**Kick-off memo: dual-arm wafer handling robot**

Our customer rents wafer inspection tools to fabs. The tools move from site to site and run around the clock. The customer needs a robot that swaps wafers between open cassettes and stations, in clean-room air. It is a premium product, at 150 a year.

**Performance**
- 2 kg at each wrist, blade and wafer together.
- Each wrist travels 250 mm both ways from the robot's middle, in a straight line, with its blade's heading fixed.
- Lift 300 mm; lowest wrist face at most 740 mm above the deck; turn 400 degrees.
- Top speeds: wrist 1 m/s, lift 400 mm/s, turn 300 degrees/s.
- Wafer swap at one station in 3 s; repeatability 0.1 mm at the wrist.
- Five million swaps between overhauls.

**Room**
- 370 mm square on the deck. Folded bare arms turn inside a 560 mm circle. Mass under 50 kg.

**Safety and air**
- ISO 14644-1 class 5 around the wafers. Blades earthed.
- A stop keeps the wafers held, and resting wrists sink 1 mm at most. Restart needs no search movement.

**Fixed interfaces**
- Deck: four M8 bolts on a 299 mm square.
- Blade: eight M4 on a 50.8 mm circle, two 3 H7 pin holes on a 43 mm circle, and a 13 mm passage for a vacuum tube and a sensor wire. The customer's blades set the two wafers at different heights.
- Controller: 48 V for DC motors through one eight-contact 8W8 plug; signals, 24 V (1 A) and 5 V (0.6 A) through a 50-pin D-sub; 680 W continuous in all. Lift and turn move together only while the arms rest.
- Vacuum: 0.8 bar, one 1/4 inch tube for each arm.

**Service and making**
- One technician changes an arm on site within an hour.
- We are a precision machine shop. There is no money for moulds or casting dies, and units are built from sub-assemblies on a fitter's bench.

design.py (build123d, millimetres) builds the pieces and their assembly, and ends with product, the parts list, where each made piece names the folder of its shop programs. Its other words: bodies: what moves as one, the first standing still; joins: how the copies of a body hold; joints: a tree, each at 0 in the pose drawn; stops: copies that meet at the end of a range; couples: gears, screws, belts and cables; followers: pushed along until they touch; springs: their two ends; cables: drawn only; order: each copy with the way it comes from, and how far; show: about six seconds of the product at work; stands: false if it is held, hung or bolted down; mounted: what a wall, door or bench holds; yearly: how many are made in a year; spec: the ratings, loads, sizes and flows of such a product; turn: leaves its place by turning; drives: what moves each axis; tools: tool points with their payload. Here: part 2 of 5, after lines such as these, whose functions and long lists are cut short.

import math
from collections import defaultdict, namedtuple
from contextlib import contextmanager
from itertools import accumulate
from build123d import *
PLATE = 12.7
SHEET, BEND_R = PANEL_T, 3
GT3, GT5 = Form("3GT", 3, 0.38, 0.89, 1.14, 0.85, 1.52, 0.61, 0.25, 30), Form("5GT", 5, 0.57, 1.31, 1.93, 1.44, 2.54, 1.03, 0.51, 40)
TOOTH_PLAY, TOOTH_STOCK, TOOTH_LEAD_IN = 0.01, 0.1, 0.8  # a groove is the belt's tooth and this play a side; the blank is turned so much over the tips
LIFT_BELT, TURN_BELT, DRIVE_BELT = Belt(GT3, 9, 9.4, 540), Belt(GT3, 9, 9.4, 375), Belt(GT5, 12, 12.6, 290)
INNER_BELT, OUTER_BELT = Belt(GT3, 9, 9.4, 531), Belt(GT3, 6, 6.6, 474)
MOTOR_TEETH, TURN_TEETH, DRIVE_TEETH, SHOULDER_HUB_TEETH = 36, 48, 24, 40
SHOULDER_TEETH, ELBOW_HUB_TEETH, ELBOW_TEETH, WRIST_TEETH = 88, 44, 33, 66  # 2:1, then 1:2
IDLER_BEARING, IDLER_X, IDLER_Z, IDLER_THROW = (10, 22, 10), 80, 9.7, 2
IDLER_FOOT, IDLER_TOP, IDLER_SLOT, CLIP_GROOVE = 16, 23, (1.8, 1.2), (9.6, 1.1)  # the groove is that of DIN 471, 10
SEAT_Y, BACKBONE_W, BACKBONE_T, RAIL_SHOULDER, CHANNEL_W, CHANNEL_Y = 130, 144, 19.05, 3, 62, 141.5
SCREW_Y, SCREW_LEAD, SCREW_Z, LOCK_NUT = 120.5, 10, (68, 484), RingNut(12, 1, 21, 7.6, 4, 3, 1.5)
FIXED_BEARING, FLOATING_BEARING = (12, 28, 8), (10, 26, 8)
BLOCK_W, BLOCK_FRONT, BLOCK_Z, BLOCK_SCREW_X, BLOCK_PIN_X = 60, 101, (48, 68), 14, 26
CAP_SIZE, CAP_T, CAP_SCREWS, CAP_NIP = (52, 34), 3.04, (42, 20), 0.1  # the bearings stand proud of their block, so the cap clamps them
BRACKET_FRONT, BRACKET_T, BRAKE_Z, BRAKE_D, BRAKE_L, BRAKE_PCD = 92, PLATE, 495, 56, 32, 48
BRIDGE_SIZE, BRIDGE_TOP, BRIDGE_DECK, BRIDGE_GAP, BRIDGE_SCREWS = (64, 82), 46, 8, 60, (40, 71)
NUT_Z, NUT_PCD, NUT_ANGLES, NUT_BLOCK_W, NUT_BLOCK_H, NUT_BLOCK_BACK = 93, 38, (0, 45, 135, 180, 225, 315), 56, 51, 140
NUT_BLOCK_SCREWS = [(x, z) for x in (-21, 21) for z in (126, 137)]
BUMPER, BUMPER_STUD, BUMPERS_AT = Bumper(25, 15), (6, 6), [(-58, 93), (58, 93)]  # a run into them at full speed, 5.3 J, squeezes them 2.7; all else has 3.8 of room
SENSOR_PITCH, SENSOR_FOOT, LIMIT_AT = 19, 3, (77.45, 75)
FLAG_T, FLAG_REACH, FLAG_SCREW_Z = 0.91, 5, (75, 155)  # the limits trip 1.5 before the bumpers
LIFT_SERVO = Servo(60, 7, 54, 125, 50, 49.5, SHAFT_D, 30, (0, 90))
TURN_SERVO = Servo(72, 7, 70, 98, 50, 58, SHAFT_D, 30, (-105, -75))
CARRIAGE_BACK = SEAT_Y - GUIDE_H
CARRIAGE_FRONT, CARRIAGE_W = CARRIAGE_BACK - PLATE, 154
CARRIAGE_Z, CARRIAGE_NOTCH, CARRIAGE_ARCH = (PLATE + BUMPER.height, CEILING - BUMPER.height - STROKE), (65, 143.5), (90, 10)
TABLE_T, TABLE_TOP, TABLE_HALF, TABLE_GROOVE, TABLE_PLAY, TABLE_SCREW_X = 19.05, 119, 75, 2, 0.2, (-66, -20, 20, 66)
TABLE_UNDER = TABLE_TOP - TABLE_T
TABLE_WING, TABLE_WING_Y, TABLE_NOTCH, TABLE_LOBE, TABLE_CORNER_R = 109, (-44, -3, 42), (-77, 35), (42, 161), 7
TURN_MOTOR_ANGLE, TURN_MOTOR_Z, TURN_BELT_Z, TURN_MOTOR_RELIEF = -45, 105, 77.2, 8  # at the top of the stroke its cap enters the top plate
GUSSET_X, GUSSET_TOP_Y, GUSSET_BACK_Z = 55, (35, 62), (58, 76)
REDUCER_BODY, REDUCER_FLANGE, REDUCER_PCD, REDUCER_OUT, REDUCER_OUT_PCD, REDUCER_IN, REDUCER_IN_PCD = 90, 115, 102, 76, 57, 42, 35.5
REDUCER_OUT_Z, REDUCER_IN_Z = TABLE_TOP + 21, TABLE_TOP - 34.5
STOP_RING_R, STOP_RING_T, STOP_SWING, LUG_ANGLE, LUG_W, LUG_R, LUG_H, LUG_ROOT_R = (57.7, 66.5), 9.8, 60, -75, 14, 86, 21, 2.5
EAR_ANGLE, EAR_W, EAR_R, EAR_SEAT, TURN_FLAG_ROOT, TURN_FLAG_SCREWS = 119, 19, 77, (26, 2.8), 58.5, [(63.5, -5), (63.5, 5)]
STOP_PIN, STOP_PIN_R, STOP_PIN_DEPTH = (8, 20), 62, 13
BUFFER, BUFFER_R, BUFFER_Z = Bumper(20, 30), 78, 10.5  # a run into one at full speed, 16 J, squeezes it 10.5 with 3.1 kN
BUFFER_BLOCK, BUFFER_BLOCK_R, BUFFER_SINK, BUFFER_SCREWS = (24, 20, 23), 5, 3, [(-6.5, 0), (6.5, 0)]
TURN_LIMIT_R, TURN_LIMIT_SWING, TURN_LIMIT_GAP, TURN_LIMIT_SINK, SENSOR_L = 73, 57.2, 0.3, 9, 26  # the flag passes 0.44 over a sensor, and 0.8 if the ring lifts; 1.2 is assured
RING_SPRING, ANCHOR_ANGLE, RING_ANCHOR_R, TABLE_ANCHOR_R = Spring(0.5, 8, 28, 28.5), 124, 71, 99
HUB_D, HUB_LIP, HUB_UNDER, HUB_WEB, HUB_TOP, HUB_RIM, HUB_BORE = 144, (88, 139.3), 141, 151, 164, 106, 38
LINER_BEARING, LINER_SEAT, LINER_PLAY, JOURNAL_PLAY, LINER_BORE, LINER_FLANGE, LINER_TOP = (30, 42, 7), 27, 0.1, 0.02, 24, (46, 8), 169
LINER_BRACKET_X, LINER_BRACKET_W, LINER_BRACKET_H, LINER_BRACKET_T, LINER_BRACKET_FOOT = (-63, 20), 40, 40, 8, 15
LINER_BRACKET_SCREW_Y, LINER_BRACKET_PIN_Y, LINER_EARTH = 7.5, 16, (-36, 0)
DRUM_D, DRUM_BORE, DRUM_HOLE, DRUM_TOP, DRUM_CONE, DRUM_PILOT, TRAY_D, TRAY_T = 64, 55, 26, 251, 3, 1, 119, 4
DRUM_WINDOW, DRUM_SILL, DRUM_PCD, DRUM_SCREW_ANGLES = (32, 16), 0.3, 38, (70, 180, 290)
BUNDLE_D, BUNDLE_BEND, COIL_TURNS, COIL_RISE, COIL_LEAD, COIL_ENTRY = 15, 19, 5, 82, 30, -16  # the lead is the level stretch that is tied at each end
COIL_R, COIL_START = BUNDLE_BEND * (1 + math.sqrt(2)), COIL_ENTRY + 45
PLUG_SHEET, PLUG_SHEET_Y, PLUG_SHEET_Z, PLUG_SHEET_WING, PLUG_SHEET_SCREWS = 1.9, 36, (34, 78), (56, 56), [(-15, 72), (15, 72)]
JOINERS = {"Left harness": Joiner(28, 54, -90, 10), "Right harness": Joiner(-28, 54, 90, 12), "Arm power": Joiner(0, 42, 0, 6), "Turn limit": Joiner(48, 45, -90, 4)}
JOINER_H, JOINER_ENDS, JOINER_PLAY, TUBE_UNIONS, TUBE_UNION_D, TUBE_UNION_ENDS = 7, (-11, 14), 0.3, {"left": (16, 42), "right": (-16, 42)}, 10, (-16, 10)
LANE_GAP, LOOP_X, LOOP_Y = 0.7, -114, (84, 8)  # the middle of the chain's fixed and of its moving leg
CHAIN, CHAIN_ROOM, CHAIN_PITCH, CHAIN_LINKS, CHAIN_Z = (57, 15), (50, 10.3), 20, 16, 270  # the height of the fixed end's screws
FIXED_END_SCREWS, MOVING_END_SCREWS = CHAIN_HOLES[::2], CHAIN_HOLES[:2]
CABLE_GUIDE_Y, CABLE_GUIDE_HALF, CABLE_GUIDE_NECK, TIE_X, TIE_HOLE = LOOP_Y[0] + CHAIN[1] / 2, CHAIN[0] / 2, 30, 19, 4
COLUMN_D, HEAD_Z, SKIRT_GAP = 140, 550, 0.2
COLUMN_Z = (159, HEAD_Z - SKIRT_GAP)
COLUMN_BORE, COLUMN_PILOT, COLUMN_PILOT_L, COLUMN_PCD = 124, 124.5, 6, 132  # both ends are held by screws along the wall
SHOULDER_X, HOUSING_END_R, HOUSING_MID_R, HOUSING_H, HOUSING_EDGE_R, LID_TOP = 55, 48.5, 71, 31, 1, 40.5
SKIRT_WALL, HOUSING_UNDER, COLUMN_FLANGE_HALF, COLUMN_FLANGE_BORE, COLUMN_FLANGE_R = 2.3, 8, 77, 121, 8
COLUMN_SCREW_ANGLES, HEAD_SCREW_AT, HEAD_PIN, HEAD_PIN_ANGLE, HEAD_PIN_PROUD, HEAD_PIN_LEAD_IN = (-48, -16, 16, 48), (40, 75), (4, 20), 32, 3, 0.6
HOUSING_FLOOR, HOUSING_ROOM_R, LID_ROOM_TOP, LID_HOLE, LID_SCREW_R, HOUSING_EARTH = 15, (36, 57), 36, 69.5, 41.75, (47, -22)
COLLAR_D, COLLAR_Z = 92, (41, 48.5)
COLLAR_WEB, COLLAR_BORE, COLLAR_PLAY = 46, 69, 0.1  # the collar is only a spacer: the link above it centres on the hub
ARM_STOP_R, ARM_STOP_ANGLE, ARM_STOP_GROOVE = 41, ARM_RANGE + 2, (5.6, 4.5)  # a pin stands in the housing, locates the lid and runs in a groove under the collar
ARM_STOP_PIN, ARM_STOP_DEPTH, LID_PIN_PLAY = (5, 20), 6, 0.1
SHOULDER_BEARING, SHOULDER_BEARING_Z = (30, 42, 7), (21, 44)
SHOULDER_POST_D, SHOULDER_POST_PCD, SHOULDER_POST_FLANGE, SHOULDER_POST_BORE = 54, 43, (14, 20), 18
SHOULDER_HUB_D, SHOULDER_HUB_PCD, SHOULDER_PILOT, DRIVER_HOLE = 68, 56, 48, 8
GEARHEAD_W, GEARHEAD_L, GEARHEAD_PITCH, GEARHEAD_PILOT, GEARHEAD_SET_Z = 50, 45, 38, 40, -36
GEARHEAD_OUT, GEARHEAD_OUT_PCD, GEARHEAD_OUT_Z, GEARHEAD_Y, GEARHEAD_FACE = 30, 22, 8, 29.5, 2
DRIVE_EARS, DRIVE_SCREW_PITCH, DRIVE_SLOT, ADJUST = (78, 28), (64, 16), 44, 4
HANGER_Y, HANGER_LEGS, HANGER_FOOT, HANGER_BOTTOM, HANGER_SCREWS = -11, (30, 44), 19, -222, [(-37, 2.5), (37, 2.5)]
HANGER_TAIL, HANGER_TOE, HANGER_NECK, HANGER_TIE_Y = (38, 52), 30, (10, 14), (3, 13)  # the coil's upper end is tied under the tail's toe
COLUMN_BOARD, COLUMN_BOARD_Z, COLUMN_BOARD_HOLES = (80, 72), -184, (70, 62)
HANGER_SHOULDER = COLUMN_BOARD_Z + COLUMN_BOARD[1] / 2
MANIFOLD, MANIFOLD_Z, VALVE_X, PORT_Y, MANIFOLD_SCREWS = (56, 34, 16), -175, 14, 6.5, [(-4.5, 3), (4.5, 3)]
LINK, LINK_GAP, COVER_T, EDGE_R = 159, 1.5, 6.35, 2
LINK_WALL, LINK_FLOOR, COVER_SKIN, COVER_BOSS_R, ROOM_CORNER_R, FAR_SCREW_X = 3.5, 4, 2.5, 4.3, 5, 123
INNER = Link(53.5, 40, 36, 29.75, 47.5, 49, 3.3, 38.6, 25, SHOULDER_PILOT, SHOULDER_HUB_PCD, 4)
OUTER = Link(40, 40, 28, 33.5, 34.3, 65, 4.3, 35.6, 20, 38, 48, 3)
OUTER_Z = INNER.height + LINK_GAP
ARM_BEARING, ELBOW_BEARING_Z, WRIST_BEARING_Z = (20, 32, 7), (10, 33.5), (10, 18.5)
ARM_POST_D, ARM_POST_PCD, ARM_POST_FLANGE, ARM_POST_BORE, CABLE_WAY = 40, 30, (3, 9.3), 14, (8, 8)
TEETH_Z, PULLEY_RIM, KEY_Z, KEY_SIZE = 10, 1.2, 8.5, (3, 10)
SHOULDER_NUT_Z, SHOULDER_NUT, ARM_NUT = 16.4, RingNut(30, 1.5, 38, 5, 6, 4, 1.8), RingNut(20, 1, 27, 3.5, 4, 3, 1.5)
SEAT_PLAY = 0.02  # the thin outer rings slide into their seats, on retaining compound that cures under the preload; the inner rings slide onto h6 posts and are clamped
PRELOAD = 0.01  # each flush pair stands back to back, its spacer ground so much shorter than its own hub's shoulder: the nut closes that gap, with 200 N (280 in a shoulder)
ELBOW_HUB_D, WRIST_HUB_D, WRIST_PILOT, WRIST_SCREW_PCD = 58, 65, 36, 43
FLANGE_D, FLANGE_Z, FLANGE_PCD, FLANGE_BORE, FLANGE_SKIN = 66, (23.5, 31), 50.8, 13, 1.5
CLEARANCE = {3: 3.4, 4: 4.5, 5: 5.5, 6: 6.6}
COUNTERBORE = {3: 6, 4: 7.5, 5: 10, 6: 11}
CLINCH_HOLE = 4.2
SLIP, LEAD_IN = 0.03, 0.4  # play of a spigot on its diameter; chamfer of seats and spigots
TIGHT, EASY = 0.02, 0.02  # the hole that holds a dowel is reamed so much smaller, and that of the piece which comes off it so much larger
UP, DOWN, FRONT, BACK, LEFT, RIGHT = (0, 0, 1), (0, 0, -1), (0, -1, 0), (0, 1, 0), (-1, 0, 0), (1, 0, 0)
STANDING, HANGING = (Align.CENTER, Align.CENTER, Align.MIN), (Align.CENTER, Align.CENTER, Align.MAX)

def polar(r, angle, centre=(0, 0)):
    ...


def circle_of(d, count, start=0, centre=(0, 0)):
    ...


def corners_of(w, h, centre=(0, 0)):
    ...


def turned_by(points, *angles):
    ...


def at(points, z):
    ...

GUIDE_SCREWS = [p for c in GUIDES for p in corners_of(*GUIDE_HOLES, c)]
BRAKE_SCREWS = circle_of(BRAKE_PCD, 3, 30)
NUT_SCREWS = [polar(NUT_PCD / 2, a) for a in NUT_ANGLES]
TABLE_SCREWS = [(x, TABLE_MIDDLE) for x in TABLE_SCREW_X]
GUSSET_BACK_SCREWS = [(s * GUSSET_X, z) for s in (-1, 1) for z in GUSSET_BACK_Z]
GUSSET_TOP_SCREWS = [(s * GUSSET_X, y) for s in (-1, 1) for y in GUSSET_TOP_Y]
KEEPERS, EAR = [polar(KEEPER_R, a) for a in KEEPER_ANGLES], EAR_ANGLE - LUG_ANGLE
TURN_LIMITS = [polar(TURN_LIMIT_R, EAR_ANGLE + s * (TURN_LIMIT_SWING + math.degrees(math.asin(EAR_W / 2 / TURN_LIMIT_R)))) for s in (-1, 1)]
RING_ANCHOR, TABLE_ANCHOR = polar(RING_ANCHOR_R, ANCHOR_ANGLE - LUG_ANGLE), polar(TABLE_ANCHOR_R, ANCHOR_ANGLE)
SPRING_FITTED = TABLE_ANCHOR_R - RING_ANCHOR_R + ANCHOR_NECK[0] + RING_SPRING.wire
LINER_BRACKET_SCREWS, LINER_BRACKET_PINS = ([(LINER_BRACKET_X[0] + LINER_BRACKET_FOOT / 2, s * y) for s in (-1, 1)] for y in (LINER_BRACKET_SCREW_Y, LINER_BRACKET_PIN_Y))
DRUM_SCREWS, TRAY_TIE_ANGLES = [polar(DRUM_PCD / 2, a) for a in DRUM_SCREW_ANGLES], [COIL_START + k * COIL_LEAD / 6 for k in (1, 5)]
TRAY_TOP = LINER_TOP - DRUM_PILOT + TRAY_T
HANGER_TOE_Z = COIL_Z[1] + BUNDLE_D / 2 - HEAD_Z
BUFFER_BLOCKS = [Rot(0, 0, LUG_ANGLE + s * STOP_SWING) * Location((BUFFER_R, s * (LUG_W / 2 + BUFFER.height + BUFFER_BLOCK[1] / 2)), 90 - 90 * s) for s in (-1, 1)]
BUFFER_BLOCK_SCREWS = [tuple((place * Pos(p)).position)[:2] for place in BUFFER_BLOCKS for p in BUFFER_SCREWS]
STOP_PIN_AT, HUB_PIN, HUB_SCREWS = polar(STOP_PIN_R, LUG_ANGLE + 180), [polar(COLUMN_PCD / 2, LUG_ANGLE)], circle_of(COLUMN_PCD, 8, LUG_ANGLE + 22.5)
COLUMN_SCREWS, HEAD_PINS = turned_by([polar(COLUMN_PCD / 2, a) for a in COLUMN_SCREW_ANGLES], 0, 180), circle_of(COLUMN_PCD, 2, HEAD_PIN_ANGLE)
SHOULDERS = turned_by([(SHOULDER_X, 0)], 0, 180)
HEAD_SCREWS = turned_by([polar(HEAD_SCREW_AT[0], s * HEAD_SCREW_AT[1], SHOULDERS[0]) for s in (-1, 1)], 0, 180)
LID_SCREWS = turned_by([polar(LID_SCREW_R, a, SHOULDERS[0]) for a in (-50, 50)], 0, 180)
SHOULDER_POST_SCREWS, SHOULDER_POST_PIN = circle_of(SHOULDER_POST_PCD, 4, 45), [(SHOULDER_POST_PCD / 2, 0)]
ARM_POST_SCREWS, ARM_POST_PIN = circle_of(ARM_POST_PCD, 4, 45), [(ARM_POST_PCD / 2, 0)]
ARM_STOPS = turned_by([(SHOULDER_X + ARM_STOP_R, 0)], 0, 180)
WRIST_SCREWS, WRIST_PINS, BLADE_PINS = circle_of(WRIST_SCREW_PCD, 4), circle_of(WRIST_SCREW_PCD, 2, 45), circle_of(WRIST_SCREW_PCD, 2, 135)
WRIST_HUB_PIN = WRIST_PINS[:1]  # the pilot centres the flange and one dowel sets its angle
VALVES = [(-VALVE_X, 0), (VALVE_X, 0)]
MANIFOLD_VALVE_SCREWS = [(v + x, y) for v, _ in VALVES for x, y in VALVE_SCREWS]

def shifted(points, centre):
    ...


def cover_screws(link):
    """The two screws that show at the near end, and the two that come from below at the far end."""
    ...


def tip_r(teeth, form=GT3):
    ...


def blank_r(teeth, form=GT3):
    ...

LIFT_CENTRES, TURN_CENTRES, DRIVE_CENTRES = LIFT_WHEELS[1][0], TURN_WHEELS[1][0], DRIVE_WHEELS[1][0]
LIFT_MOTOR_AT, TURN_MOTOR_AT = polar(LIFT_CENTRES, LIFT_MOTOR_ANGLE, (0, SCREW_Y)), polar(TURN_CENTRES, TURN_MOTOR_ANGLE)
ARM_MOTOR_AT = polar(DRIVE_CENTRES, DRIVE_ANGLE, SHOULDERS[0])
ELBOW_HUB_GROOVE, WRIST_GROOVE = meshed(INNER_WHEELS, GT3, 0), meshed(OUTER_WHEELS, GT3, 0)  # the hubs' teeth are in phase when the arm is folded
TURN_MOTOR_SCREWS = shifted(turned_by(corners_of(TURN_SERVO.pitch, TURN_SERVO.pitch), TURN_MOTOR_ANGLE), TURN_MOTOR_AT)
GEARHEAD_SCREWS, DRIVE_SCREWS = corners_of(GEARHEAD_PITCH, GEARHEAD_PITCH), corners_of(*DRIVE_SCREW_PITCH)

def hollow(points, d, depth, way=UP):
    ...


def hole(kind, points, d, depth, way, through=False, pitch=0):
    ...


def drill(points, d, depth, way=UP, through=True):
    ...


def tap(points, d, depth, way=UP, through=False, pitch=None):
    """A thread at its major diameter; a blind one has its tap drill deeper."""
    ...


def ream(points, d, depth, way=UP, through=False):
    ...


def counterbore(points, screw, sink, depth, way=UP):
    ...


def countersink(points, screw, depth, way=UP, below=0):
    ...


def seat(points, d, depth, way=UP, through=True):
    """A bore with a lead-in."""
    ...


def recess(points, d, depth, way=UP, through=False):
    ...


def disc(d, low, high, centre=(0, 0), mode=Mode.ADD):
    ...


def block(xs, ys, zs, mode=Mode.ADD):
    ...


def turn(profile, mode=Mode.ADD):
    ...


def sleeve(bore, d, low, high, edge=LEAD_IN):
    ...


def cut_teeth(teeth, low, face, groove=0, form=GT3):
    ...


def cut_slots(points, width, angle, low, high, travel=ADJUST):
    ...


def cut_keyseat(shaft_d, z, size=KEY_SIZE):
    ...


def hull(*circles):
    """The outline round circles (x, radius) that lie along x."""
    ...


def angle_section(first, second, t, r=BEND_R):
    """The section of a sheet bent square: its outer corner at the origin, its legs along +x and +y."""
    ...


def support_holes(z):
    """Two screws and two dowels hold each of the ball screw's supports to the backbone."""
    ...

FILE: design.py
def make_bearing_cap():
    with BuildPart() as cap:
        with BuildSketch():
            RectangleRounded(*CAP_SIZE, 4)
            Circle(12, mode=Mode.SUBTRACT)
        extrude(amount=CAP_T)
        drill(at(corners_of(*CAP_SCREWS), CAP_T), CLEARANCE[3], CAP_T)
    return cap.part


def make_brake_bracket():
    with BuildPart() as support:
        block((-BLOCK_W / 2, BLOCK_W / 2), (BRACKET_FRONT - SCREW_Y, CHANNEL_Y - SCREW_Y), (0, BRACKET_T))
        seat([(0, 0, 0)], FLOATING_BEARING[1], BRACKET_T, DOWN)  # the 6000 bearing floats in it
        tap(at(BRAKE_SCREWS, BRACKET_T), 3, BRACKET_T, through=True)
        support_holes(BRACKET_T / 2)
    return support.part


def make_nut_block():
    with BuildPart() as mount:
        block((-NUT_BLOCK_W / 2, NUT_BLOCK_W / 2), (CARRIAGE_BACK - SCREW_Y, NUT_BLOCK_BACK - SCREW_Y), (0, NUT_BLOCK_H))
        seat([(0, 0, 0)], 28.5, NUT_BLOCK_H, DOWN)  # the nut finds its place before it is tightened
        tap(at(NUT_SCREWS, 0), 5, 11.5, DOWN)
        tap([(x, CARRIAGE_BACK - SCREW_Y, z - NUT_Z) for x, z in NUT_BLOCK_SCREWS], 5, 10, FRONT)
    return mount.part


def make_motor_bridge():
    height = BRIDGE_TOP - PLATE
    with BuildPart() as bridge:
        with BuildSketch():
            RectangleRounded(*BRIDGE_SIZE, 3)
        extrude(amount=height)
        Box(BRIDGE_SIZE[0], BRIDGE_GAP, height - BRIDGE_DECK, align=STANDING, mode=Mode.SUBTRACT)
        seat([(0, 0, height)], LIFT_SERVO.pilot, BRIDGE_DECK)
        tap(at(corners_of(LIFT_SERVO.pitch, LIFT_SERVO.pitch), height), 4, BRIDGE_DECK, through=True)
        drill(at(corners_of(*BRIDGE_SCREWS), height), 7, height)  # wide holes let the bridge slide to tighten the belt
    return bridge.part


def make_carriage_plate():
    with BuildPart() as plate:
        with BuildSketch():
            with Locations((0, sum(CARRIAGE_Z) / 2)):
                RectangleRounded(CARRIAGE_W, CARRIAGE_Z[1] - CARRIAGE_Z[0], 3)
            with Locations((0, CARRIAGE_NOTCH[1])):
                RectangleRounded(CARRIAGE_NOTCH[0], 100, 5, align=(Align.CENTER, Align.MIN), mode=Mode.SUBTRACT)  # passes the brake
            with Locations((0, CARRIAGE_Z[0])):
                RectangleRounded(CARRIAGE_ARCH[0], 2 * CARRIAGE_ARCH[1], 5, mode=Mode.SUBTRACT)  # passes the lift belt
        extrude(amount=PLATE)
        block((-CARRIAGE_W, CARRIAGE_W), (TABLE_UNDER, TABLE_TOP + TABLE_PLAY), (PLATE - TABLE_GROOVE, PLATE), Mode.SUBTRACT)  # the table lies on the lower flank
        counterbore(at(GUIDE_SCREWS, PLATE), 5, 5.7, PLATE)
        counterbore(at(NUT_BLOCK_SCREWS, PLATE), 5, 5.3, PLATE)
        counterbore(at(TABLE_SCREWS + GUSSET_BACK_SCREWS, 0), 5, 5.3, PLATE, DOWN)
        tap([(CARRIAGE_W / 2, z, PLATE / 2) for z in FLAG_SCREW_Z], 3, 6, RIGHT)
    return plate.part


def table_outline():
    """A wing under each buffer, a lobe for the turn motor and an arm for the chain."""
    h, back, wing, (front, middle, rear), (notch_x, arm_back) = TABLE_HALF, CARRIAGE_FRONT + TABLE_GROOVE, TABLE_WING, TABLE_WING_Y, TABLE_NOTCH
    arm_end, arm_face, (half, end) = LOOP_X - CHAIN[0] / 2, LOOP_Y[1] + CHAIN[1] / 2, TABLE_LOBE
    lobe = turned_by([(h, -half), (end, -half), (end, half), (h, half)], TURN_MOTOR_ANGLE)
    with BuildSketch() as outline:
        Polygon((h, back), (-h, back), (-h, arm_back), (arm_end, arm_back), (arm_end, arm_face), (notch_x, arm_face), (notch_x, middle), (-wing, middle),
                (-wing, front), (-h, front), *lobe, (wing, middle), (wing, rear), (h, rear), align=None)
        fillet([v for v in outline.vertices() if arm_end + 1 < v.X and v.Y < back - 1], TABLE_CORNER_R)
    return outline.sketch


def make_carriage_table():
    deck = TURN_MOTOR_Z - TABLE_UNDER
    with BuildPart() as table:
        extrude(table_outline(), TABLE_T, dir=UP)
        seat([(0, 0, TABLE_T)], REDUCER_BODY, TABLE_T)
        with BuildSketch(Plane.XY.offset(deck)):
            with Locations(polar(TURN_CENTRES - TURN_SERVO.flange / 2 - ADJUST / 2, TURN_MOTOR_ANGLE)):
                RectangleRounded(TABLE_LOBE[1], TURN_SERVO.flange + 2, TABLE_CORNER_R, rotation=TURN_MOTOR_ANGLE, align=(Align.MIN, Align.CENTER))
        extrude(amount=TABLE_T, mode=Mode.SUBTRACT)
        with BuildSketch(Plane.XY.offset(TABLE_T)):  # the pockets' walls take the buffers' blow
            with Locations(*BUFFER_BLOCKS):
                RectangleRounded(BUFFER_BLOCK[0] + 0.1, BUFFER_BLOCK[1] + 0.1, BUFFER_BLOCK_R)
        extrude(amount=-BUFFER_SINK, mode=Mode.SUBTRACT)
        cut_slots([TURN_MOTOR_AT], TURN_SERVO.pilot + 0.1, TURN_MOTOR_ANGLE, 0, deck, ADJUST / 2)
        cut_slots(TURN_MOTOR_SCREWS, CLEARANCE[4], TURN_MOTOR_ANGLE, 0, deck, ADJUST / 2)
        tap(at(circle_of(REDUCER_PCD, 12), TABLE_T), 4, 8.5)
        tap(at(KEEPERS, TABLE_T), 4, 10)
        tap([(*TABLE_ANCHOR, TABLE_T)], 3, 7)
        tap(at(LINER_BRACKET_SCREWS, 0), 5, 12, DOWN)
        ream(at(LINER_BRACKET_PINS, 0), 3 - TIGHT, 4, DOWN)
        drill(at(BUFFER_BLOCK_SCREWS, TABLE_T - BUFFER_SINK), CLEARANCE[5], TABLE_T - BUFFER_SINK)
        hole("counterbore", at(TURN_LIMITS, TABLE_T), COUNTERBORE[5], TURN_LIMIT_SINK, UP)
        tap(at(TURN_LIMITS, 0), 5, TABLE_T - TURN_LIMIT_SINK, DOWN, True, 0.5)
        counterbore(at(GUSSET_TOP_SCREWS, TABLE_T), 5, 8, TABLE_T)
        tap([(x, CARRIAGE_FRONT + TABLE_GROOVE, TABLE_T / 2) for x in TABLE_SCREW_X], 5, 12, BACK)
        tap([(LOOP_X + x, LOOP_Y[1] + CHAIN[1] / 2, TABLE_T / 2) for x in MOVING_END_SCREWS], 3, 8, FRONT)
    return table.part


def make_gusset():
    reach, drop = CARRIAGE_FRONT - 22, TABLE_UNDER - 48
    with BuildPart() as gusset:
        with BuildSketch():
            Polygon((0, 0), (-reach, 0), (-reach, -12), (-17, -drop), (0, -drop), align=None)
        extrude(amount=PLATE, dir=UP)
        tap([(y - CARRIAGE_FRONT, 0, PLATE / 2) for y in GUSSET_TOP_Y], 5, 10.5, BACK)
        tap([(0, z - TABLE_UNDER, PLATE / 2) for z in GUSSET_BACK_Z], 5, 10, RIGHT)
    return gusset.part


def make_lift_flag():
    low, high, spine, tip = CARRIAGE_Z[0] - FLAG_REACH, CARRIAGE_Z[1] + FLAG_REACH, (CARRIAGE_FRONT + 0.5, CARRIAGE_BACK - 0.5), LIMIT_AT[1] - 6
    with BuildPart() as flag:
        with BuildSketch() as outline:
            Polygon((tip, low), (spine[1], low), (spine[1], high), (tip, high), (tip, high - 12), (spine[0], high - 12), (spine[0], low + 12), (tip, low + 12), align=None)
            fillet(outline.vertices(), 1.5)
        extrude(amount=FLAG_T)
        drill([(CARRIAGE_BACK - PLATE / 2, z, FLAG_T) for z in FLAG_SCREW_Z], CLEARANCE[3], FLAG_T)
    return flag.part


# ---- Turn

C = LEAD_IN
TURN_TEETH_Z = (TURN_BELT_Z - TURN_BELT.face / 2, TURN_BELT_Z + TURN_BELT.face / 2)
TURN_PULLEY = [(14.5, TURN_TEETH_Z[0], C), (blank_r(TURN_TEETH), TURN_TEETH_Z[0], C), (blank_r(TURN_TEETH), TURN_TEETH_Z[1]), (25, TURN_TEETH_Z[1], C), (25, REDUCER_IN_Z + 2.5, C),
               (REDUCER_IN / 2, REDUCER_IN_Z + 2.5, C), (REDUCER_IN / 2, REDUCER_IN_Z), (14.5, REDUCER_IN_Z, C)]
HUB_SPIGOT, LINER_BEARING_Z, LINER_BEARING_SEAT = COLUMN_PILOT - SLIP, HUB_WEB - LINER_BEARING[2], LINER_BEARING[1] - TIGHT
TURN_HUB = [(HUB_BORE / 2, REDUCER_OUT_Z, C), (REDUCER_OUT / 2, REDUCER_OUT_Z), (REDUCER_OUT / 2, HUB_LIP[1], 0.3),
            (HUB_LIP[0] / 2, HUB_LIP[1], C), (HUB_LIP[0] / 2, HUB_UNDER), (HUB_D / 2, HUB_UNDER, C), (HUB_D / 2, COLUMN_Z[0], C), (HUB_SPIGOT / 2, COLUMN_Z[0]), (HUB_SPIGOT / 2, HUB_TOP, 0.8),
            (HUB_RIM / 2, HUB_TOP, C), (HUB_RIM / 2, HUB_WEB), (LINER_BEARING_SEAT / 2, HUB_WEB, C), (LINER_BEARING_SEAT / 2, LINER_BEARING_Z), (HUB_BORE / 2, LINER_BEARING_Z)]
LINER_D, LINER_JOURNAL, LINER_SHOULDER, LINER_RIM = LINER_SEAT - LINER_PLAY, LINER_BEARING[0] - JOURNAL_PLAY, 33.5, LINER_FLANGE[0] - LINER_PLAY
LINER_BOTTOM, LINER_FLANGE_Z = TABLE_UNDER - LINER_BRACKET_H, LINER_TOP - LINER_FLANGE[1]
LINER_KEY_Z = LINER_BOTTOM + LINER_BRACKET_T / 2
LINER = [(LINER_BORE / 2, LINER_BOTTOM, 0.6), (LINER_D / 2, LINER_BOTTOM, C), (LINER_D / 2, LINER_BEARING_Z - 1), (LINER_JOURNAL / 2, LINER_BEARING_Z - 1, 1), (LINER_JOURNAL / 2, HUB_WEB),
         (LINER_SHOULDER / 2, HUB_WEB), (LINER_SHOULDER / 2, LINER_FLANGE_Z), (LINER_RIM / 2, LINER_FLANGE_Z, C), (LINER_RIM / 2, LINER_TOP, 0.3), (LINER_BORE / 2, LINER_TOP, 1)]
TRAY_UNDER = TRAY_TOP - TRAY_T
DRUM = [(DRUM_HOLE / 2, LINER_TOP), (LINER_FLANGE[0] / 2, LINER_TOP), (LINER_FLANGE[0] / 2, TRAY_UNDER, 0.3), (TRAY_D / 2, TRAY_UNDER, C), (TRAY_D / 2, TRAY_TOP, 1), (DRUM_D / 2, TRAY_TOP),
        (DRUM_D / 2, DRUM_TOP, DRUM_CONE), (DRUM_BORE / 2, DRUM_TOP, C), (DRUM_BORE / 2, TRAY_TOP), (DRUM_HOLE / 2, TRAY_TOP, 2.5)]
COLUMN_L = COLUMN_Z[1] - COLUMN_Z[0]
COLUMN = [(COLUMN_PILOT / 2, 0, C), (COLUMN_D / 2, 0, C), (COLUMN_D / 2, COLUMN_L, C), (COLUMN_BORE / 2, COLUMN_L, C), (COLUMN_BORE / 2, COLUMN_PILOT_L + 1), (COLUMN_PILOT / 2, COLUMN_PILOT_L)]


def make_turn_pulley():
    with BuildPart() as pulley:
        turn(TURN_PULLEY)
        drill(at(circle_of(REDUCER_IN_PCD, 6), REDUCER_IN_Z), CLEARANCE[3], REDUCER_IN_Z - TURN_TEETH_Z[0])
        cut_teeth(TURN_TEETH, TURN_TEETH_Z[0], TURN_BELT.face)
    return pulley.part


def make_turn_hub():
    with BuildPart() as hub:
        turn(TURN_HUB)
        drill(at(circle_of(REDUCER_OUT_PCD, 12), HUB_WEB), CLEARANCE[4], HUB_WEB - HUB_LIP[1])
        counterbore(at(HUB_SCREWS, HUB_UNDER), 4, 4.4, COLUMN_Z[0] - HUB_UNDER, DOWN)
        ream([(*STOP_PIN_AT, HUB_UNDER)], STOP_PIN[0] - TIGHT, STOP_PIN_DEPTH, DOWN)
        ream(at(HUB_PIN, COLUMN_Z[0]), 3 - TIGHT, 5)
    return hub.part


def make_cable_liner():
    """It stands still inside the reducer and carries the drum; a screw's tip in its lower end keeps it from turning."""
    with BuildPart() as liner:
        turn(LINER)
        tap(at(DRUM_SCREWS, LINER_TOP), 3, LINER_FLANGE[1], through=True)
        drill([(LINER_D / 2, 0, LINER_KEY_Z)], CLEARANCE[3], LINER_D - LINER_BORE, RIGHT)
    return liner.part


def drum_window():
    with BuildSketch(Plane.YZ) as window:
        with Locations((0, TRAY_TOP + DRUM_SILL + DRUM_WINDOW[1] / 2)):
            SlotOverall(*DRUM_WINDOW)
    return window.sketch


def make_coil_drum():
    """The lines leave it by the window, are tied to its tray and wind round it. Its coned top leads the coil on when the head is lowered."""
    with BuildPart() as drum:
        turn(DRUM)
        extrude(drum_window(), DRUM_D, dir=RIGHT, mode=Mode.SUBTRACT)
        drill(at(DRUM_SCREWS, LINER_TOP), CLEARANCE[3], TRAY_TOP - LINER_TOP, DOWN)
        drill(at([polar(COIL_R + s * (BUNDLE_D + 1) / 2, a) for s in (-1, 1) for a in TRAY_TIE_ANGLES], TRAY_UNDER), TIE_HOLE, TRAY_T, DOWN)
    return drum.part

def make_liner_bracket():
    (back, front), arm = LINER_BRACKET_X, LINER_BOTTOM + LINER_BRACKET_T
    with BuildPart() as bracket:
        block(LINER_BRACKET_X, (-LINER_BRACKET_W / 2, LINER_BRACKET_W / 2), (LINER_BOTTOM, TABLE_UNDER))
        fillet(bracket.edges().filter_by(Axis.Z).group_by(Axis.X)[-1], 10)
        block((back + LINER_BRACKET_FOOT, front), (-LINER_BRACKET_W, LINER_BRACKET_W), (arm, TABLE_UNDER), Mode.SUBTRACT)
        seat([(0, 0, arm)], LINER_SEAT, LINER_BRACKET_T)
        ream(at(LINER_BRACKET_PINS, TABLE_UNDER), 3 + EASY, 4.5)
        counterbore(at(LINER_BRACKET_SCREWS, LINER_BOTTOM), 5, 5.3, LINER_BRACKET_H, DOWN)
        tap([(*LINER_EARTH, LINER_BOTTOM)], 4, LINER_BRACKET_T, DOWN, True)
        tap([(back, y, z) for y, z in PLUG_SHEET_SCREWS], 4, 9, LEFT)
        tap([(front, 0, LINER_KEY_Z)], 3, front - LINER_SEAT / 2 + 0.2, RIGHT, True)
    return bracket.part


def joiner_width(poles):
    return 1.5 * poles + 4


def make_plug_plate():
    (low, high), (wing_y, wing_z) = PLUG_SHEET_Z, PLUG_SHEET_WING
    with BuildPart() as plate:
        with BuildSketch() as outline:
            Polygon((-PLUG_SHEET_Y, low), (wing_y, low), (wing_y, wing_z), (PLUG_SHEET_Y, wing_z), (PLUG_SHEET_Y, high), (-PLUG_SHEET_Y, high), align=None)
            fillet(outline.vertices(), 4)
            for joiner in JOINERS.values():
                with Locations(joiner[:2]):
                    RectangleRounded(joiner_width(joiner.poles) + JOINER_PLAY, JOINER_H + JOINER_PLAY, 0.4, rotation=joiner.angle, mode=Mode.SUBTRACT)
        extrude(amount=PLUG_SHEET)
        drill(at(TUBE_UNIONS.values(), PLUG_SHEET), TUBE_UNION_D + 0.2, PLUG_SHEET)
        drill(at(PLUG_SHEET_SCREWS, PLUG_SHEET), CLEARANCE[4], PLUG_SHEET)
    return plate.part


def make_stop_ring():
    (inside, outside), (seat_w, seat_depth) = STOP_RING_R, EAR_SEAT
    with BuildPart() as ring:
        with BuildSketch() as outline:
            Circle(outside)
            Rectangle(LUG_R, LUG_W, align=(Align.MIN, Align.CENTER))
            RectangleRounded(EAR_R, EAR_W, LUG_ROOT_R, rotation=EAR, align=(Align.MIN, Align.CENTER))
            fillet([v for v in outline.vertices() if abs(math.hypot(v.X, v.Y) - outside) < 0.01], LUG_ROOT_R)
        extrude(amount=STOP_RING_T)
        block((0, LUG_R), (-LUG_W / 2, LUG_W / 2), (0, LUG_H))
        hollow([(0, 0, LUG_H)], 2 * inside, LUG_H)
        with Locations(Rot(0, 0, EAR)):
            Box(EAR_R, seat_w, seat_depth, align=(Align.MIN, Align.CENTER, Align.MIN), mode=Mode.SUBTRACT)
        tap(at([*turned_by(TURN_FLAG_SCREWS, EAR), RING_ANCHOR], STOP_RING_T), 3, STOP_RING_T - seat_depth, through=True)
    return ring.part


def make_turn_flag():
    """Its countersunk face looks down at the sensors."""
    with BuildPart() as flag:
        with BuildSketch():
            with Locations((TURN_FLAG_ROOT, 0)):
                RectangleRounded(EAR_R - TURN_FLAG_ROOT, EAR_W, LUG_ROOT_R, align=(Align.MIN, Align.CENTER))
        extrude(amount=SHEET)
        countersink(at(TURN_FLAG_SCREWS, SHEET), 3, SHEET, below=0.1)
    return flag.part


def make_ring_spring():
    wire, outer, hook = RING_SPRING.wire, RING_SPRING.outer, RING_SPRING.outer - 2 * RING_SPRING.wire
    with BuildPart() as spring:
        disc(outer, hook, SPRING_FITTED - hook)
        disc(hook, hook, SPRING_FITTED - hook, mode=Mode.SUBTRACT)
        with BuildSketch(Plane.XZ), Locations((0, SPRING_FITTED / 2)):  # a loop at each end
            SlotOverall(SPRING_FITTED + wire, outer - wire / 5, rotation=90)
            SlotOverall(SPRING_FITTED - wire, hook, rotation=90, mode=Mode.SUBTRACT)
        extrude(amount=wire / 2, both=True)
    return spring.part


def make_buffer_block():
    width, depth, height = BUFFER_BLOCK
    with BuildPart() as mount:
        with BuildSketch():
            RectangleRounded(width, depth, BUFFER_BLOCK_R)
        extrude(amount=height)
        tap(at(BUFFER_SCREWS, 0), 5, 11, DOWN)
        tap([(0, -depth / 2, BUFFER_SINK + BUFFER_Z)], BUMPER_STUD[0], BUMPER_STUD[1] + 2, FRONT)
    return mount.part


def make_column():
    with BuildPart() as column:
        turn(COLUMN)
        tap(at(HUB_SCREWS, 0), 4, 13, DOWN)
        ream(at(HUB_PIN, 0), 3 + EASY, 4, DOWN)
        tap(at(COLUMN_SCREWS, COLUMN_L), 4, 10)
        ream(at(HEAD_PINS, COLUMN_L), HEAD_PIN[0] - TIGHT, HEAD_PIN[1] - HEAD_PIN_PROUD - HOUSING_UNDER - SKIRT_GAP)
    return column.part


# ---- Shoulder housing

def housing_outline(end=HOUSING_END_R, middle=HOUSING_MID_R):
    return hull((-SHOULDER_X, end), (0, middle), (SHOULDER_X, end))


def skirt_outline(play=0):
    """The inside of the housing's skirt; with play, the column flange."""
    with BuildSketch() as outline:
        add(housing_outline(HOUSING_END_R - SKIRT_WALL - play, HOUSING_MID_R - SKIRT_WALL - play))
        Rectangle(2 * (COLUMN_FLANGE_HALF + SKIRT_GAP - play), 2 * HOUSING_MID_R, mode=Mode.INTERSECT)
        offset(amount=-COLUMN_FLANGE_R)
        offset(amount=COLUMN_FLANGE_R)
    return outline.sketch


def make_column_flange():
    height = HOUSING_UNDER + SKIRT_GAP
    with BuildPart() as flange:
        extrude(skirt_outline(SKIRT_GAP), height)
        chamfer(flange.edges().filter_by(Plane.XY), LEAD_IN)
        recess([(0, 0, height)], COLUMN_FLANGE_BORE, height, through=True)
        counterbore(at(COLUMN_SCREWS, height), 4, 4.4, height)
        counterbore(at(HEAD_SCREWS, 0), 5, 5.1, height, DOWN)
        drill(at(HEAD_PINS, height), HEAD_PIN[0] + 0.1, height)
    return flange.part


def both_sides(points, centre=(0, 0)):
    return turned_by(shifted(points, centre), 0, 180)


def head_pin_seats():
    """A round hole and a radial slot, so that the head's two dowels don't bind."""
    with BuildSketch() as seats:
        with Locations(HEAD_PINS[0]):
            Circle((HEAD_PIN[0] + EASY) / 2)
        with Locations(HEAD_PINS[1]):
            SlotCenterToCenter(1.5, HEAD_PIN[0] + EASY, rotation=HEAD_PIN_ANGLE)
    return seats.sketch


def make_shoulder_housing():
    floor, post_floor = HOUSING_FLOOR - HOUSING_UNDER, SHOULDER_POST_FLANGE[0] - HOUSING_UNDER
    with BuildPart() as housing:
        extrude(housing_outline(), HOUSING_H)
        fillet(housing.edges().group_by(Axis.Z)[0], HOUSING_EDGE_R)
        chamfer(housing.edges().group_by(Axis.Z)[-1], LEAD_IN)
        extrude(skirt_outline(), HOUSING_UNDER, mode=Mode.SUBTRACT)
        extrude(head_pin_seats(), HOUSING_UNDER + HEAD_PIN_PROUD + 1, mode=Mode.SUBTRACT)
        chamfer(housing.edges(Select.LAST).group_by(Axis.Z)[0], HEAD_PIN_LEAD_IN)
        with BuildSketch(Plane.XY.offset(HOUSING_FLOOR)):
            add(housing_outline(*HOUSING_ROOM_R))
        extrude(amount=HOUSING_H, mode=Mode.SUBTRACT)
        recess(at(SHOULDERS, HOUSING_FLOOR), SHOULDER_POST_D, floor - post_floor)
        recess(at(SHOULDERS, HOUSING_FLOOR), 16, floor, through=True)  # cable ways
        countersink(at(both_sides(SHOULDER_POST_SCREWS, SHOULDERS[0]), HOUSING_UNDER), 4, floor, DOWN)
        ream(at(both_sides(SHOULDER_POST_PIN, SHOULDERS[0]), SHOULDER_POST_FLANGE[0]), 3 - TIGHT, 3.5)
        cut_slots(both_sides([ARM_MOTOR_AT]), DRIVE_SLOT, 0, HOUSING_UNDER, HOUSING_FLOOR)  # the drive pulleys come in through these
        tap(at([*both_sides(DRIVE_SCREWS, ARM_MOTOR_AT), *both_sides([HOUSING_EARTH]), *HANGER_SCREWS], HOUSING_UNDER), 4, floor, DOWN, True)
        tap(at(HEAD_SCREWS, HOUSING_UNDER), 5, 10.5, DOWN)
        tap(at(LID_SCREWS, HOUSING_H), 3, 7)
        ream(at(ARM_STOPS, HOUSING_H), ARM_STOP_PIN[0] - TIGHT, ARM_STOP_DEPTH)
    return housing.part


def make_housing_lid():
    height = LID_TOP - HOUSING_H
    with BuildPart() as lid:
        extrude(housing_outline(), height)
        chamfer(lid.edges().filter_by(Plane.XY), LEAD_IN)
        extrude(housing_outline(*HOUSING_ROOM_R), LID_ROOM_TOP - HOUSING_H, mode=Mode.SUBTRACT)
        seat(at(SHOULDERS, height), LID_HOLE, height)
        counterbore(at(LID_SCREWS, height), 3, 3.5, height)  # under the collars
        drill(at(ARM_STOPS, height), ARM_STOP_PIN[0] + LID_PIN_PLAY, height)  # they pass both pins, and still back them at a stop
    return lid.part


DRIVE_TEETH_Z = (SHOULDER_BEARING_Z[0], SHOULDER_BEARING_Z[0] + DRIVE_BELT.face)
DRIVE_SEAT_Z, DRIVE_RIM = GEARHEAD_FACE + GEARHEAD_OUT_Z, tip_r(DRIVE_TEETH, GT5) + 2.2
DRIVE_PULLEY = [(7, DRIVE_SEAT_Z, C), (GEARHEAD_OUT / 2, DRIVE_SEAT_Z), (GEARHEAD_OUT / 2, DRIVE_SEAT_Z - 1.5, C), (18, DRIVE_SEAT_Z - 1.5, C), (18, DRIVE_TEETH_Z[0] - PULLEY_RIM),
                (DRIVE_RIM, DRIVE_TEETH_Z[0] - PULLEY_RIM), (DRIVE_RIM, DRIVE_TEETH_Z[0]), (blank_r(DRIVE_TEETH, GT5), DRIVE_TEETH_Z[0]), (blank_r(DRIVE_TEETH, GT5), DRIVE_TEETH_Z[1], TOOTH_LEAD_IN),
                (7, DRIVE_TEETH_Z[1], C)]


def make_drive_pulley():
    """It is bolted to the gearhead's flange, and enters its belt from below."""
    with BuildPart() as pulley:
        turn(DRIVE_PULLEY)
        counterbore(at(circle_of(GEARHEAD_OUT_PCD, 6), DRIVE_TEETH_Z[1]), 3, 3.6, DRIVE_TEETH_Z[1] - DRIVE_SEAT_Z)
        cut_teeth(DRIVE_TEETH, DRIVE_TEETH_Z[0], DRIVE_BELT.face, form=GT5)
    return pulley.part


def make_drive_plate():
    """It carries a gearhead, and slides under the housing to tighten the belt."""
    height = HOUSING_UNDER - GEARHEAD_FACE
    with BuildPart() as plate:
        with BuildSketch() as outline:
            RectangleRounded(GEARHEAD_W, GEARHEAD_W, 5)
            RectangleRounded(*DRIVE_EARS, 5)
            fillet([v for v in outline.vertices() if abs(abs(v.X) - GEARHEAD_W / 2) + abs(abs(v.Y) - DRIVE_EARS[1] / 2) < 0.01], 5)
        extrude(amount=height)
        seat([(0, 0, 0)], GEARHEAD_PILOT, height, DOWN)
        countersink(at(GEARHEAD_SCREWS, height), 4, height, below=0.1)
        cut_slots(DRIVE_SCREWS, CLEARANCE[4], 0, 0, height)
    return plate.part


def make_hanger():
    (inside, outside), drop, (left, right), toe = HANGER_LEGS, HOUSING_UNDER - HANGER_BOTTOM, HANGER_TAIL, HANGER_TOE_Z - HOUSING_UNDER
    with BuildPart() as hanger:
        with BuildSketch(*[Plane((x, 0, 0), x_dir=BACK, z_dir=LEFT) for x in (-inside, outside)]):
            add(angle_section(HANGER_FOOT, drop, SHEET))
        extrude(amount=outside - inside)
        block((-outside, outside), (0, SHEET), (-drop, HANGER_SHOULDER - HOUSING_UNDER))
        with BuildSketch(Plane((left, 0, toe), x_dir=BACK, z_dir=RIGHT)):
            add(angle_section(HANGER_TOE, right - left - drop - toe, SHEET))
        extrude(amount=right - left)
        with Locations(((left + right) / 2, sum(HANGER_TIE_Y) / 2 - HANGER_Y, toe)):  # the ties stay in its neck
            with GridLocations(right - left + HANGER_NECK[0], 1, 2, 1):
                Box(right - left, HANGER_NECK[1], SHEET, align=STANDING, mode=Mode.SUBTRACT)
        drill(at(shifted(HANGER_SCREWS, (0, -HANGER_Y)), 0), CLEARANCE[4], SHEET)
        drill([(x, 0, z - HOUSING_UNDER) for x, z in corners_of(*COLUMN_BOARD_HOLES, (0, COLUMN_BOARD_Z))], CLINCH_HOLE, SHEET, FRONT)
        drill([(x, 0, MANIFOLD_Z + y - HOUSING_UNDER) for x, y in MANIFOLD_SCREWS], CLEARANCE[3], SHEET, FRONT)
    return hanger.part


def manifold_ports():
    """M5 ports (point, way, length of the 2.5 passage behind): two inlets, two sensors, two outlets."""
    w, h, z = MANIFOLD[0] / 2, MANIFOLD[1] / 2, MANIFOLD[2] / 2
    return [*[((x, -h, z), FRONT, h - PORT_Y) for x, _ in VALVES], *[((s * w, PORT_Y, z), (s, 0, 0), w - VALVE_X) for s in (-1, 1)], *[((x, h, z), BACK, h - PORT_Y) for x, _ in VALVES]]


def make_manifold():
    with BuildPart() as manifold:
        Box(*MANIFOLD, align=STANDING)
        for point, way, length in manifold_ports():
            tap([point], 5, 5.5, way)
            drill([point], 2.5, length + 1.5, way, through=False)
        drill([(x, s * PORT_Y, MANIFOLD[2]) for x, _ in VALVES for s in (-1, 1)], 2, MANIFOLD[2] / 2, through=False)
        tap(at(MANIFOLD_VALVE_SCREWS + MANIFOLD_SCREWS, MANIFOLD[2]), 3, MANIFOLD[2], through=True)
    return manifold.part


# ---- Joints: a hub turns on two bearings round a hollow post

def ring_land(bearing):
    """The diameter up to which a shoulder may bear on the inner ring."""
    return bearing[0] + 0.32 * (bearing[1] - bearing[0])


def relief(nut, nut_z):
    """The groove under a nut's thread: its two heights and its diameter."""
    return round(nut_z - 1.6 - 0.6 * nut.pitch, 1), nut_z - 0.2, nut.d - 1.5 * nut.pitch


def post_profile(bearing, bearing_z, flange_d, flange_z, bore, nut, nut_z):
    r, land, flange = bearing[0] / 2, ring_land(bearing) / 2 - 0.1, (flange_d - SLIP) / 2
    (start, end, neck), top = relief(nut, nut_z), nut_z + nut.height
    return [(bore / 2, flange_z[0], C), (flange, flange_z[0], 0.3), (flange, flange_z[1], C), (land, flange_z[1]), (land, bearing_z[0]), (r, bearing_z[0]),
            (r, start), (neck / 2, start), (neck / 2, end), (r, end), (r, top, 0.7 * nut.pitch), (bore / 2, top, 0.8)]


def hub_bore(bearing, bearing_z):
    """From the top down: a seat for each bearing and the shoulder between them."""
    r, (low, high), width = (bearing[1] + SEAT_PLAY) / 2, bearing_z, bearing[2]
    return [(r, high + width, C), (r, high), (r - 1.5, high), (r - 1.5, low + width), (r, low + width), (r, low, C)]


def hub_profile(bearing, bearing_z, teeth, belt, d, shoulder, pilot):
    low, top, spigot, blank = bearing_z[0], bearing_z[1] + bearing[2], (pilot - SLIP) / 2, blank_r(teeth, belt.form)
    return [(blank, low, TOOTH_LEAD_IN), (blank, low + belt.face), (d / 2, low + belt.face, C), (d / 2, shoulder, C), (spigot, shoulder), (spigot, top, C), *hub_bore(bearing, bearing_z)]


def pulley_profile(bearing, low, teeth, face, neck, top):
    bore, land, rim = (bearing[0] + SLIP) / 2, ring_land(bearing) / 2, tip_r(teeth) + 1.8
    return [(bore, low, 0.3), (land, low), (land, low + 0.5), (neck / 2, low + 0.5), (neck / 2, TEETH_Z - PULLEY_RIM), (rim, TEETH_Z - PULLEY_RIM), (rim, TEETH_Z),
            (blank_r(teeth), TEETH_Z), (blank_r(teeth), TEETH_Z + face, TOOTH_LEAD_IN), *top]


LINK_Z = COLLAR_Z[1]
ELBOW_NUT_Z, WRIST_NUT_Z = TEETH_Z + OUTER_BELT.face, WRIST_BEARING_Z[1] + ARM_BEARING[2]
SHOULDER_POST = post_profile(SHOULDER_BEARING, SHOULDER_BEARING_Z, SHOULDER_POST_D, SHOULDER_POST_FLANGE, SHOULDER_POST_BORE, SHOULDER_NUT, LINK_Z + SHOULDER_NUT_Z)
ELBOW_POST = post_profile(ARM_BEARING, ELBOW_BEARING_Z, ARM_POST_D, ARM_POST_FLANGE, ARM_POST_BORE, ARM_NUT, OUTER_Z + ELBOW_NUT_Z)
WRIST_POST = post_profile(ARM_BEARING, WRIST_BEARING_Z, ARM_POST_D, ARM_POST_FLANGE, ARM_POST_BORE, ARM_NUT, WRIST_NUT_Z)
SHOULDER_HUB = hub_profile(SHOULDER_BEARING, SHOULDER_BEARING_Z, SHOULDER_HUB_TEETH, DRIVE_BELT, SHOULDER_HUB_D, COLLAR_WEB, INNER.pilot)
ELBOW_HUB = hub_profile(ARM_BEARING, ELBOW_BEARING_Z, ELBOW_HUB_TEETH, INNER_BELT, ELBOW_HUB_D, OUTER_Z, OUTER.pilot)
WRIST_HUB = hub_profile(ARM_BEARING, WRIST_BEARING_Z, WRIST_TEETH, OUTER_BELT, WRIST_HUB_D, FLANGE_Z[0], WRIST_PILOT)
SHOULDER_PULLEY = pulley_profile(SHOULDER_BEARING, SHOULDER_BEARING_Z[1] + SHOULDER_BEARING[2] - LINK_Z, SHOULDER_TEETH, INNER_BELT.face, 42,
                                 [(36, TEETH_Z + INNER_BELT.face, C), (36, SHOULDER_NUT_Z), ((SHOULDER_BEARING[0] + SLIP) / 2, SHOULDER_NUT_Z, C)])
ELBOW_PULLEY = pulley_profile(ARM_BEARING, ELBOW_BEARING_Z[1] + ARM_BEARING[2] - OUTER_Z, ELBOW_TEETH, OUTER_BELT.face, 28, [((ARM_BEARING[0] + SLIP) / 2, ELBOW_NUT_Z, C)])
SHOULDER_SPACER, ELBOW_SPACER, WRIST_SPACER = (sleeve(b[0] + 0.1, ring_land(b) - 0.2, 0, z[1] - z[0] - b[2] - PRELOAD, 0.1)
                                               for b, z in ((SHOULDER_BEARING, SHOULDER_BEARING_Z), (ARM_BEARING, ELBOW_BEARING_Z), (ARM_BEARING, WRIST_BEARING_Z)))
COLLAR = [(COLLAR_BORE / 2, COLLAR_Z[0], C), (COLLAR_D / 2, COLLAR_Z[0], C), (COLLAR_D / 2, LINK_Z, C), ((INNER.pilot + COLLAR_PLAY) / 2, LINK_Z, C),
          ((INNER.pilot + COLLAR_PLAY) / 2, COLLAR_WEB, C), (COLLAR_BORE / 2, COLLAR_WEB)]
WRIST_FLANGE = [(WRIST_PILOT / 2, FLANGE_Z[0], C), (FLANGE_D / 2, FLANGE_Z[0], C), (FLANGE_D / 2, FLANGE_Z[1]), (FLANGE_BORE / 2, FLANGE_Z[1], C),
                (FLANGE_BORE / 2, FLANGE_Z[1] - FLANGE_SKIN), (15, FLANGE_Z[1] - FLANGE_SKIN), (15, WRIST_NUT_Z + 0.2), (WRIST_PILOT / 2, WRIST_NUT_Z + 0.2)]
IDLER_CLIP_Z = IDLER_Z + IDLER_BEARING[2]
IDLER_STUD = [(0, LINK_FLOOR), (IDLER_FOOT / 2, LINK_FLOOR, C), (IDLER_FOOT / 2, IDLER_Z - 0.5), (6.8, IDLER_Z - 0.5), (6.8, IDLER_Z), (5, IDLER_Z), (5, IDLER_CLIP_Z),
              (CLIP_GROOVE[0] / 2, IDLER_CLIP_Z), (CLIP_GROOVE[0] / 2, IDLER_CLIP_Z + CLIP_GROOVE[1]), (5, IDLER_CLIP_Z + CLIP_GROOVE[1]), (5, IDLER_TOP, C), (0, IDLER_TOP)]
KEYWAY_DEPTH = 1.4


def make_shoulder_post():
    low, high = SHOULDER_POST_FLANGE
    with BuildPart() as post:
        turn(SHOULDER_POST)  # M30 x 1.5 at the top
        tap(at(SHOULDER_POST_SCREWS, high), 4, high - low, through=True)
        ream(at(SHOULDER_POST_PIN, high), 3 + EASY, high - low, through=True)
        cut_keyseat(SHOULDER_BEARING[0], LINK_Z + KEY_Z)
    return post.part


def arm_post(profile, key_z=None):
    low, high = ARM_POST_FLANGE
    with BuildPart() as post:
        turn(profile)  # M20 x 1 at the top
        tap(at(ARM_POST_SCREWS, high), 3, high - low, through=True)
        ream(at(ARM_POST_PIN, high), 3 - TIGHT, high - low, through=True)
        block((-ARM_POST_D, 0), (-CABLE_WAY[0] / 2, CABLE_WAY[0] / 2), (low, CABLE_WAY[1]), Mode.SUBTRACT)  # the tube and the wire come in under the hub
        if key_z:
            cut_keyseat(ARM_BEARING[0], key_z)
    return post.part


def make_elbow_post():
    return arm_post(ELBOW_POST, OUTER_Z + KEY_Z)


def make_wrist_post():
    return arm_post(WRIST_POST)


def make_shoulder_hub():
    with BuildPart() as hub:
        turn(SHOULDER_HUB)
        tap(at(circle_of(INNER.pcd, 6), COLLAR_WEB), 4, 10.6)
        ream([(0, INNER.pcd / 2, COLLAR_WEB)], 3 - TIGHT, 5.5)
        cut_teeth(SHOULDER_HUB_TEETH, SHOULDER_BEARING_Z[0], DRIVE_BELT.face, form=GT5)
    return hub.part


def make_elbow_hub():
    with BuildPart() as hub:
        turn(ELBOW_HUB)
        tap(at(circle_of(OUTER.pcd, 6), OUTER_Z), 3, 7)
        ream([(0, OUTER.pcd / 2, OUTER_Z)], 3 - TIGHT, 4)
        cut_teeth(ELBOW_HUB_TEETH, TEETH_Z, INNER_BELT.face, ELBOW_HUB_GROOVE)
    return hub.part


def make_wrist_hub():
    with BuildPart() as hub:
        turn(WRIST_HUB)
        tap(at(WRIST_SCREWS, FLANGE_Z[0]), 3, 6.8)
        ream(at(WRIST_HUB_PIN, FLANGE_Z[0]), 3 - TIGHT, 4)
        cut_teeth(WRIST_TEETH, TEETH_Z, OUTER_BELT.face, WRIST_GROOVE)
    return hub.part


def fixed_pulley(profile, teeth, face, bore, driver_holes=()):
    with BuildPart() as pulley:
        turn(profile)
        block((0, bore / 2 + KEYWAY_DEPTH), (-KEY_SIZE[0] / 2, KEY_SIZE[0] / 2), (0, TEETH_Z + face), Mode.SUBTRACT)
        if driver_holes:
            drill(at(driver_holes, SHOULDER_NUT_Z), DRIVER_HOLE, SHOULDER_NUT_Z - TEETH_Z + PULLEY_RIM)
        cut_teeth(teeth, TEETH_Z, face)
    return pulley.part


def make_shoulder_pulley():
    """The link's six screws are reached through it, so that an arm comes off whole, with its belts in place."""
    return fixed_pulley(SHOULDER_PULLEY, SHOULDER_TEETH, INNER_BELT.face, SHOULDER_BEARING[0], circle_of(INNER.pcd, 6))


def make_elbow_pulley():
    return fixed_pulley(ELBOW_PULLEY, ELBOW_TEETH, OUTER_BELT.face, ARM_BEARING[0])


def plain_turned(profile):
    with BuildPart() as piece:
        turn(profile)
    return piece.part


def make_shoulder_spacer():
    return plain_turned(SHOULDER_SPACER)


def make_elbow_spacer():
    return plain_turned(ELBOW_SPACER)


def make_wrist_spacer():
    return plain_turned(WRIST_SPACER)


def make_idler_stud():
    with BuildPart() as stud:
        turn(IDLER_STUD)
        tap([(IDLER_THROW, 0, LINK_FLOOR)], 4, 9.5, DOWN)
        block((-IDLER_FOOT, IDLER_FOOT), (-IDLER_SLOT[0] / 2, IDLER_SLOT[0] / 2), (IDLER_TOP - IDLER_SLOT[1], IDLER_TOP), Mode.SUBTRACT)  # a screwdriver sets the tension
    return stud.part


def make_collar():
    with BuildPart() as collar:
        turn(COLLAR)
        with BuildSketch(Plane.XY.offset(COLLAR_Z[0])):
            SlotArc(Edge.make_three_point_arc(*(polar(ARM_STOP_R, s * ARM_STOP_ANGLE) for s in (-1, 0, 1))), ARM_STOP_GROOVE[0])
        extrude(amount=ARM_STOP_GROOVE[1], dir=UP, mode=Mode.SUBTRACT)
        drill(at(circle_of(INNER.pcd, 6), LINK_Z), CLEARANCE[4], LINK_Z - COLLAR_WEB)
        ream([(0, INNER.pcd / 2, LINK_Z)], 3 + EASY, LINK_Z - COLLAR_WEB, through=True)
    return collar.part


def make_wrist_flange():
    low, high = FLANGE_Z
    with BuildPart() as flange:
        turn(WRIST_FLANGE)
        fillet(flange.edges().group_by(Axis.Z)[-1].sort_by(SortBy.RADIUS)[-1], EDGE_R)
        tap(at(circle_of(FLANGE_PCD, 8, 22.5), high), 4, high - low, through=True)  # for the blade
        counterbore(at(WRIST_SCREWS, high), 3, 3.3, high - low)
        ream(at(WRIST_PINS, high), 3 + EASY, high - low, through=True)  # either takes the hub's dowel, so the flange goes on either way round
        ream(at(BLADE_PINS, high), 3, high - low, through=True)  # 3 H7: the blade brings its own two pins, so it goes back on without new teaching
    return flange.part


# ---- Links

def link_outline(link):
    return hull((0, link.near_r), (LINK, link.far_r))


def link_blank(link):
    with BuildPart() as blank:
        extrude(link_outline(link), link.height)
        fillet(blank.edges().group_by(Axis.Z)[-1], EDGE_R)
        chamfer(blank.edges().group_by(Axis.Z)[0], LEAD_IN)
        hollow([(LINK, 0, link.height)], 2 * link.opening, link.height - LINK_FLOOR)
    return blank.part


def link_room(link, boss_r):
    with BuildSketch() as room:
        add(hull((0, link.near_r - LINK_WALL), (LINK, link.opening)))
        with Locations(*sum(cover_screws(link), [])):
            Circle(boss_r, mode=Mode.SUBTRACT)
        offset(amount=-ROOM_CORNER_R)
        offset(amount=ROOM_CORNER_R)
    return room.sketch


def far_screw_sink(link):
    return link.height - COVER_T + 3.3 - link.far_screw_l
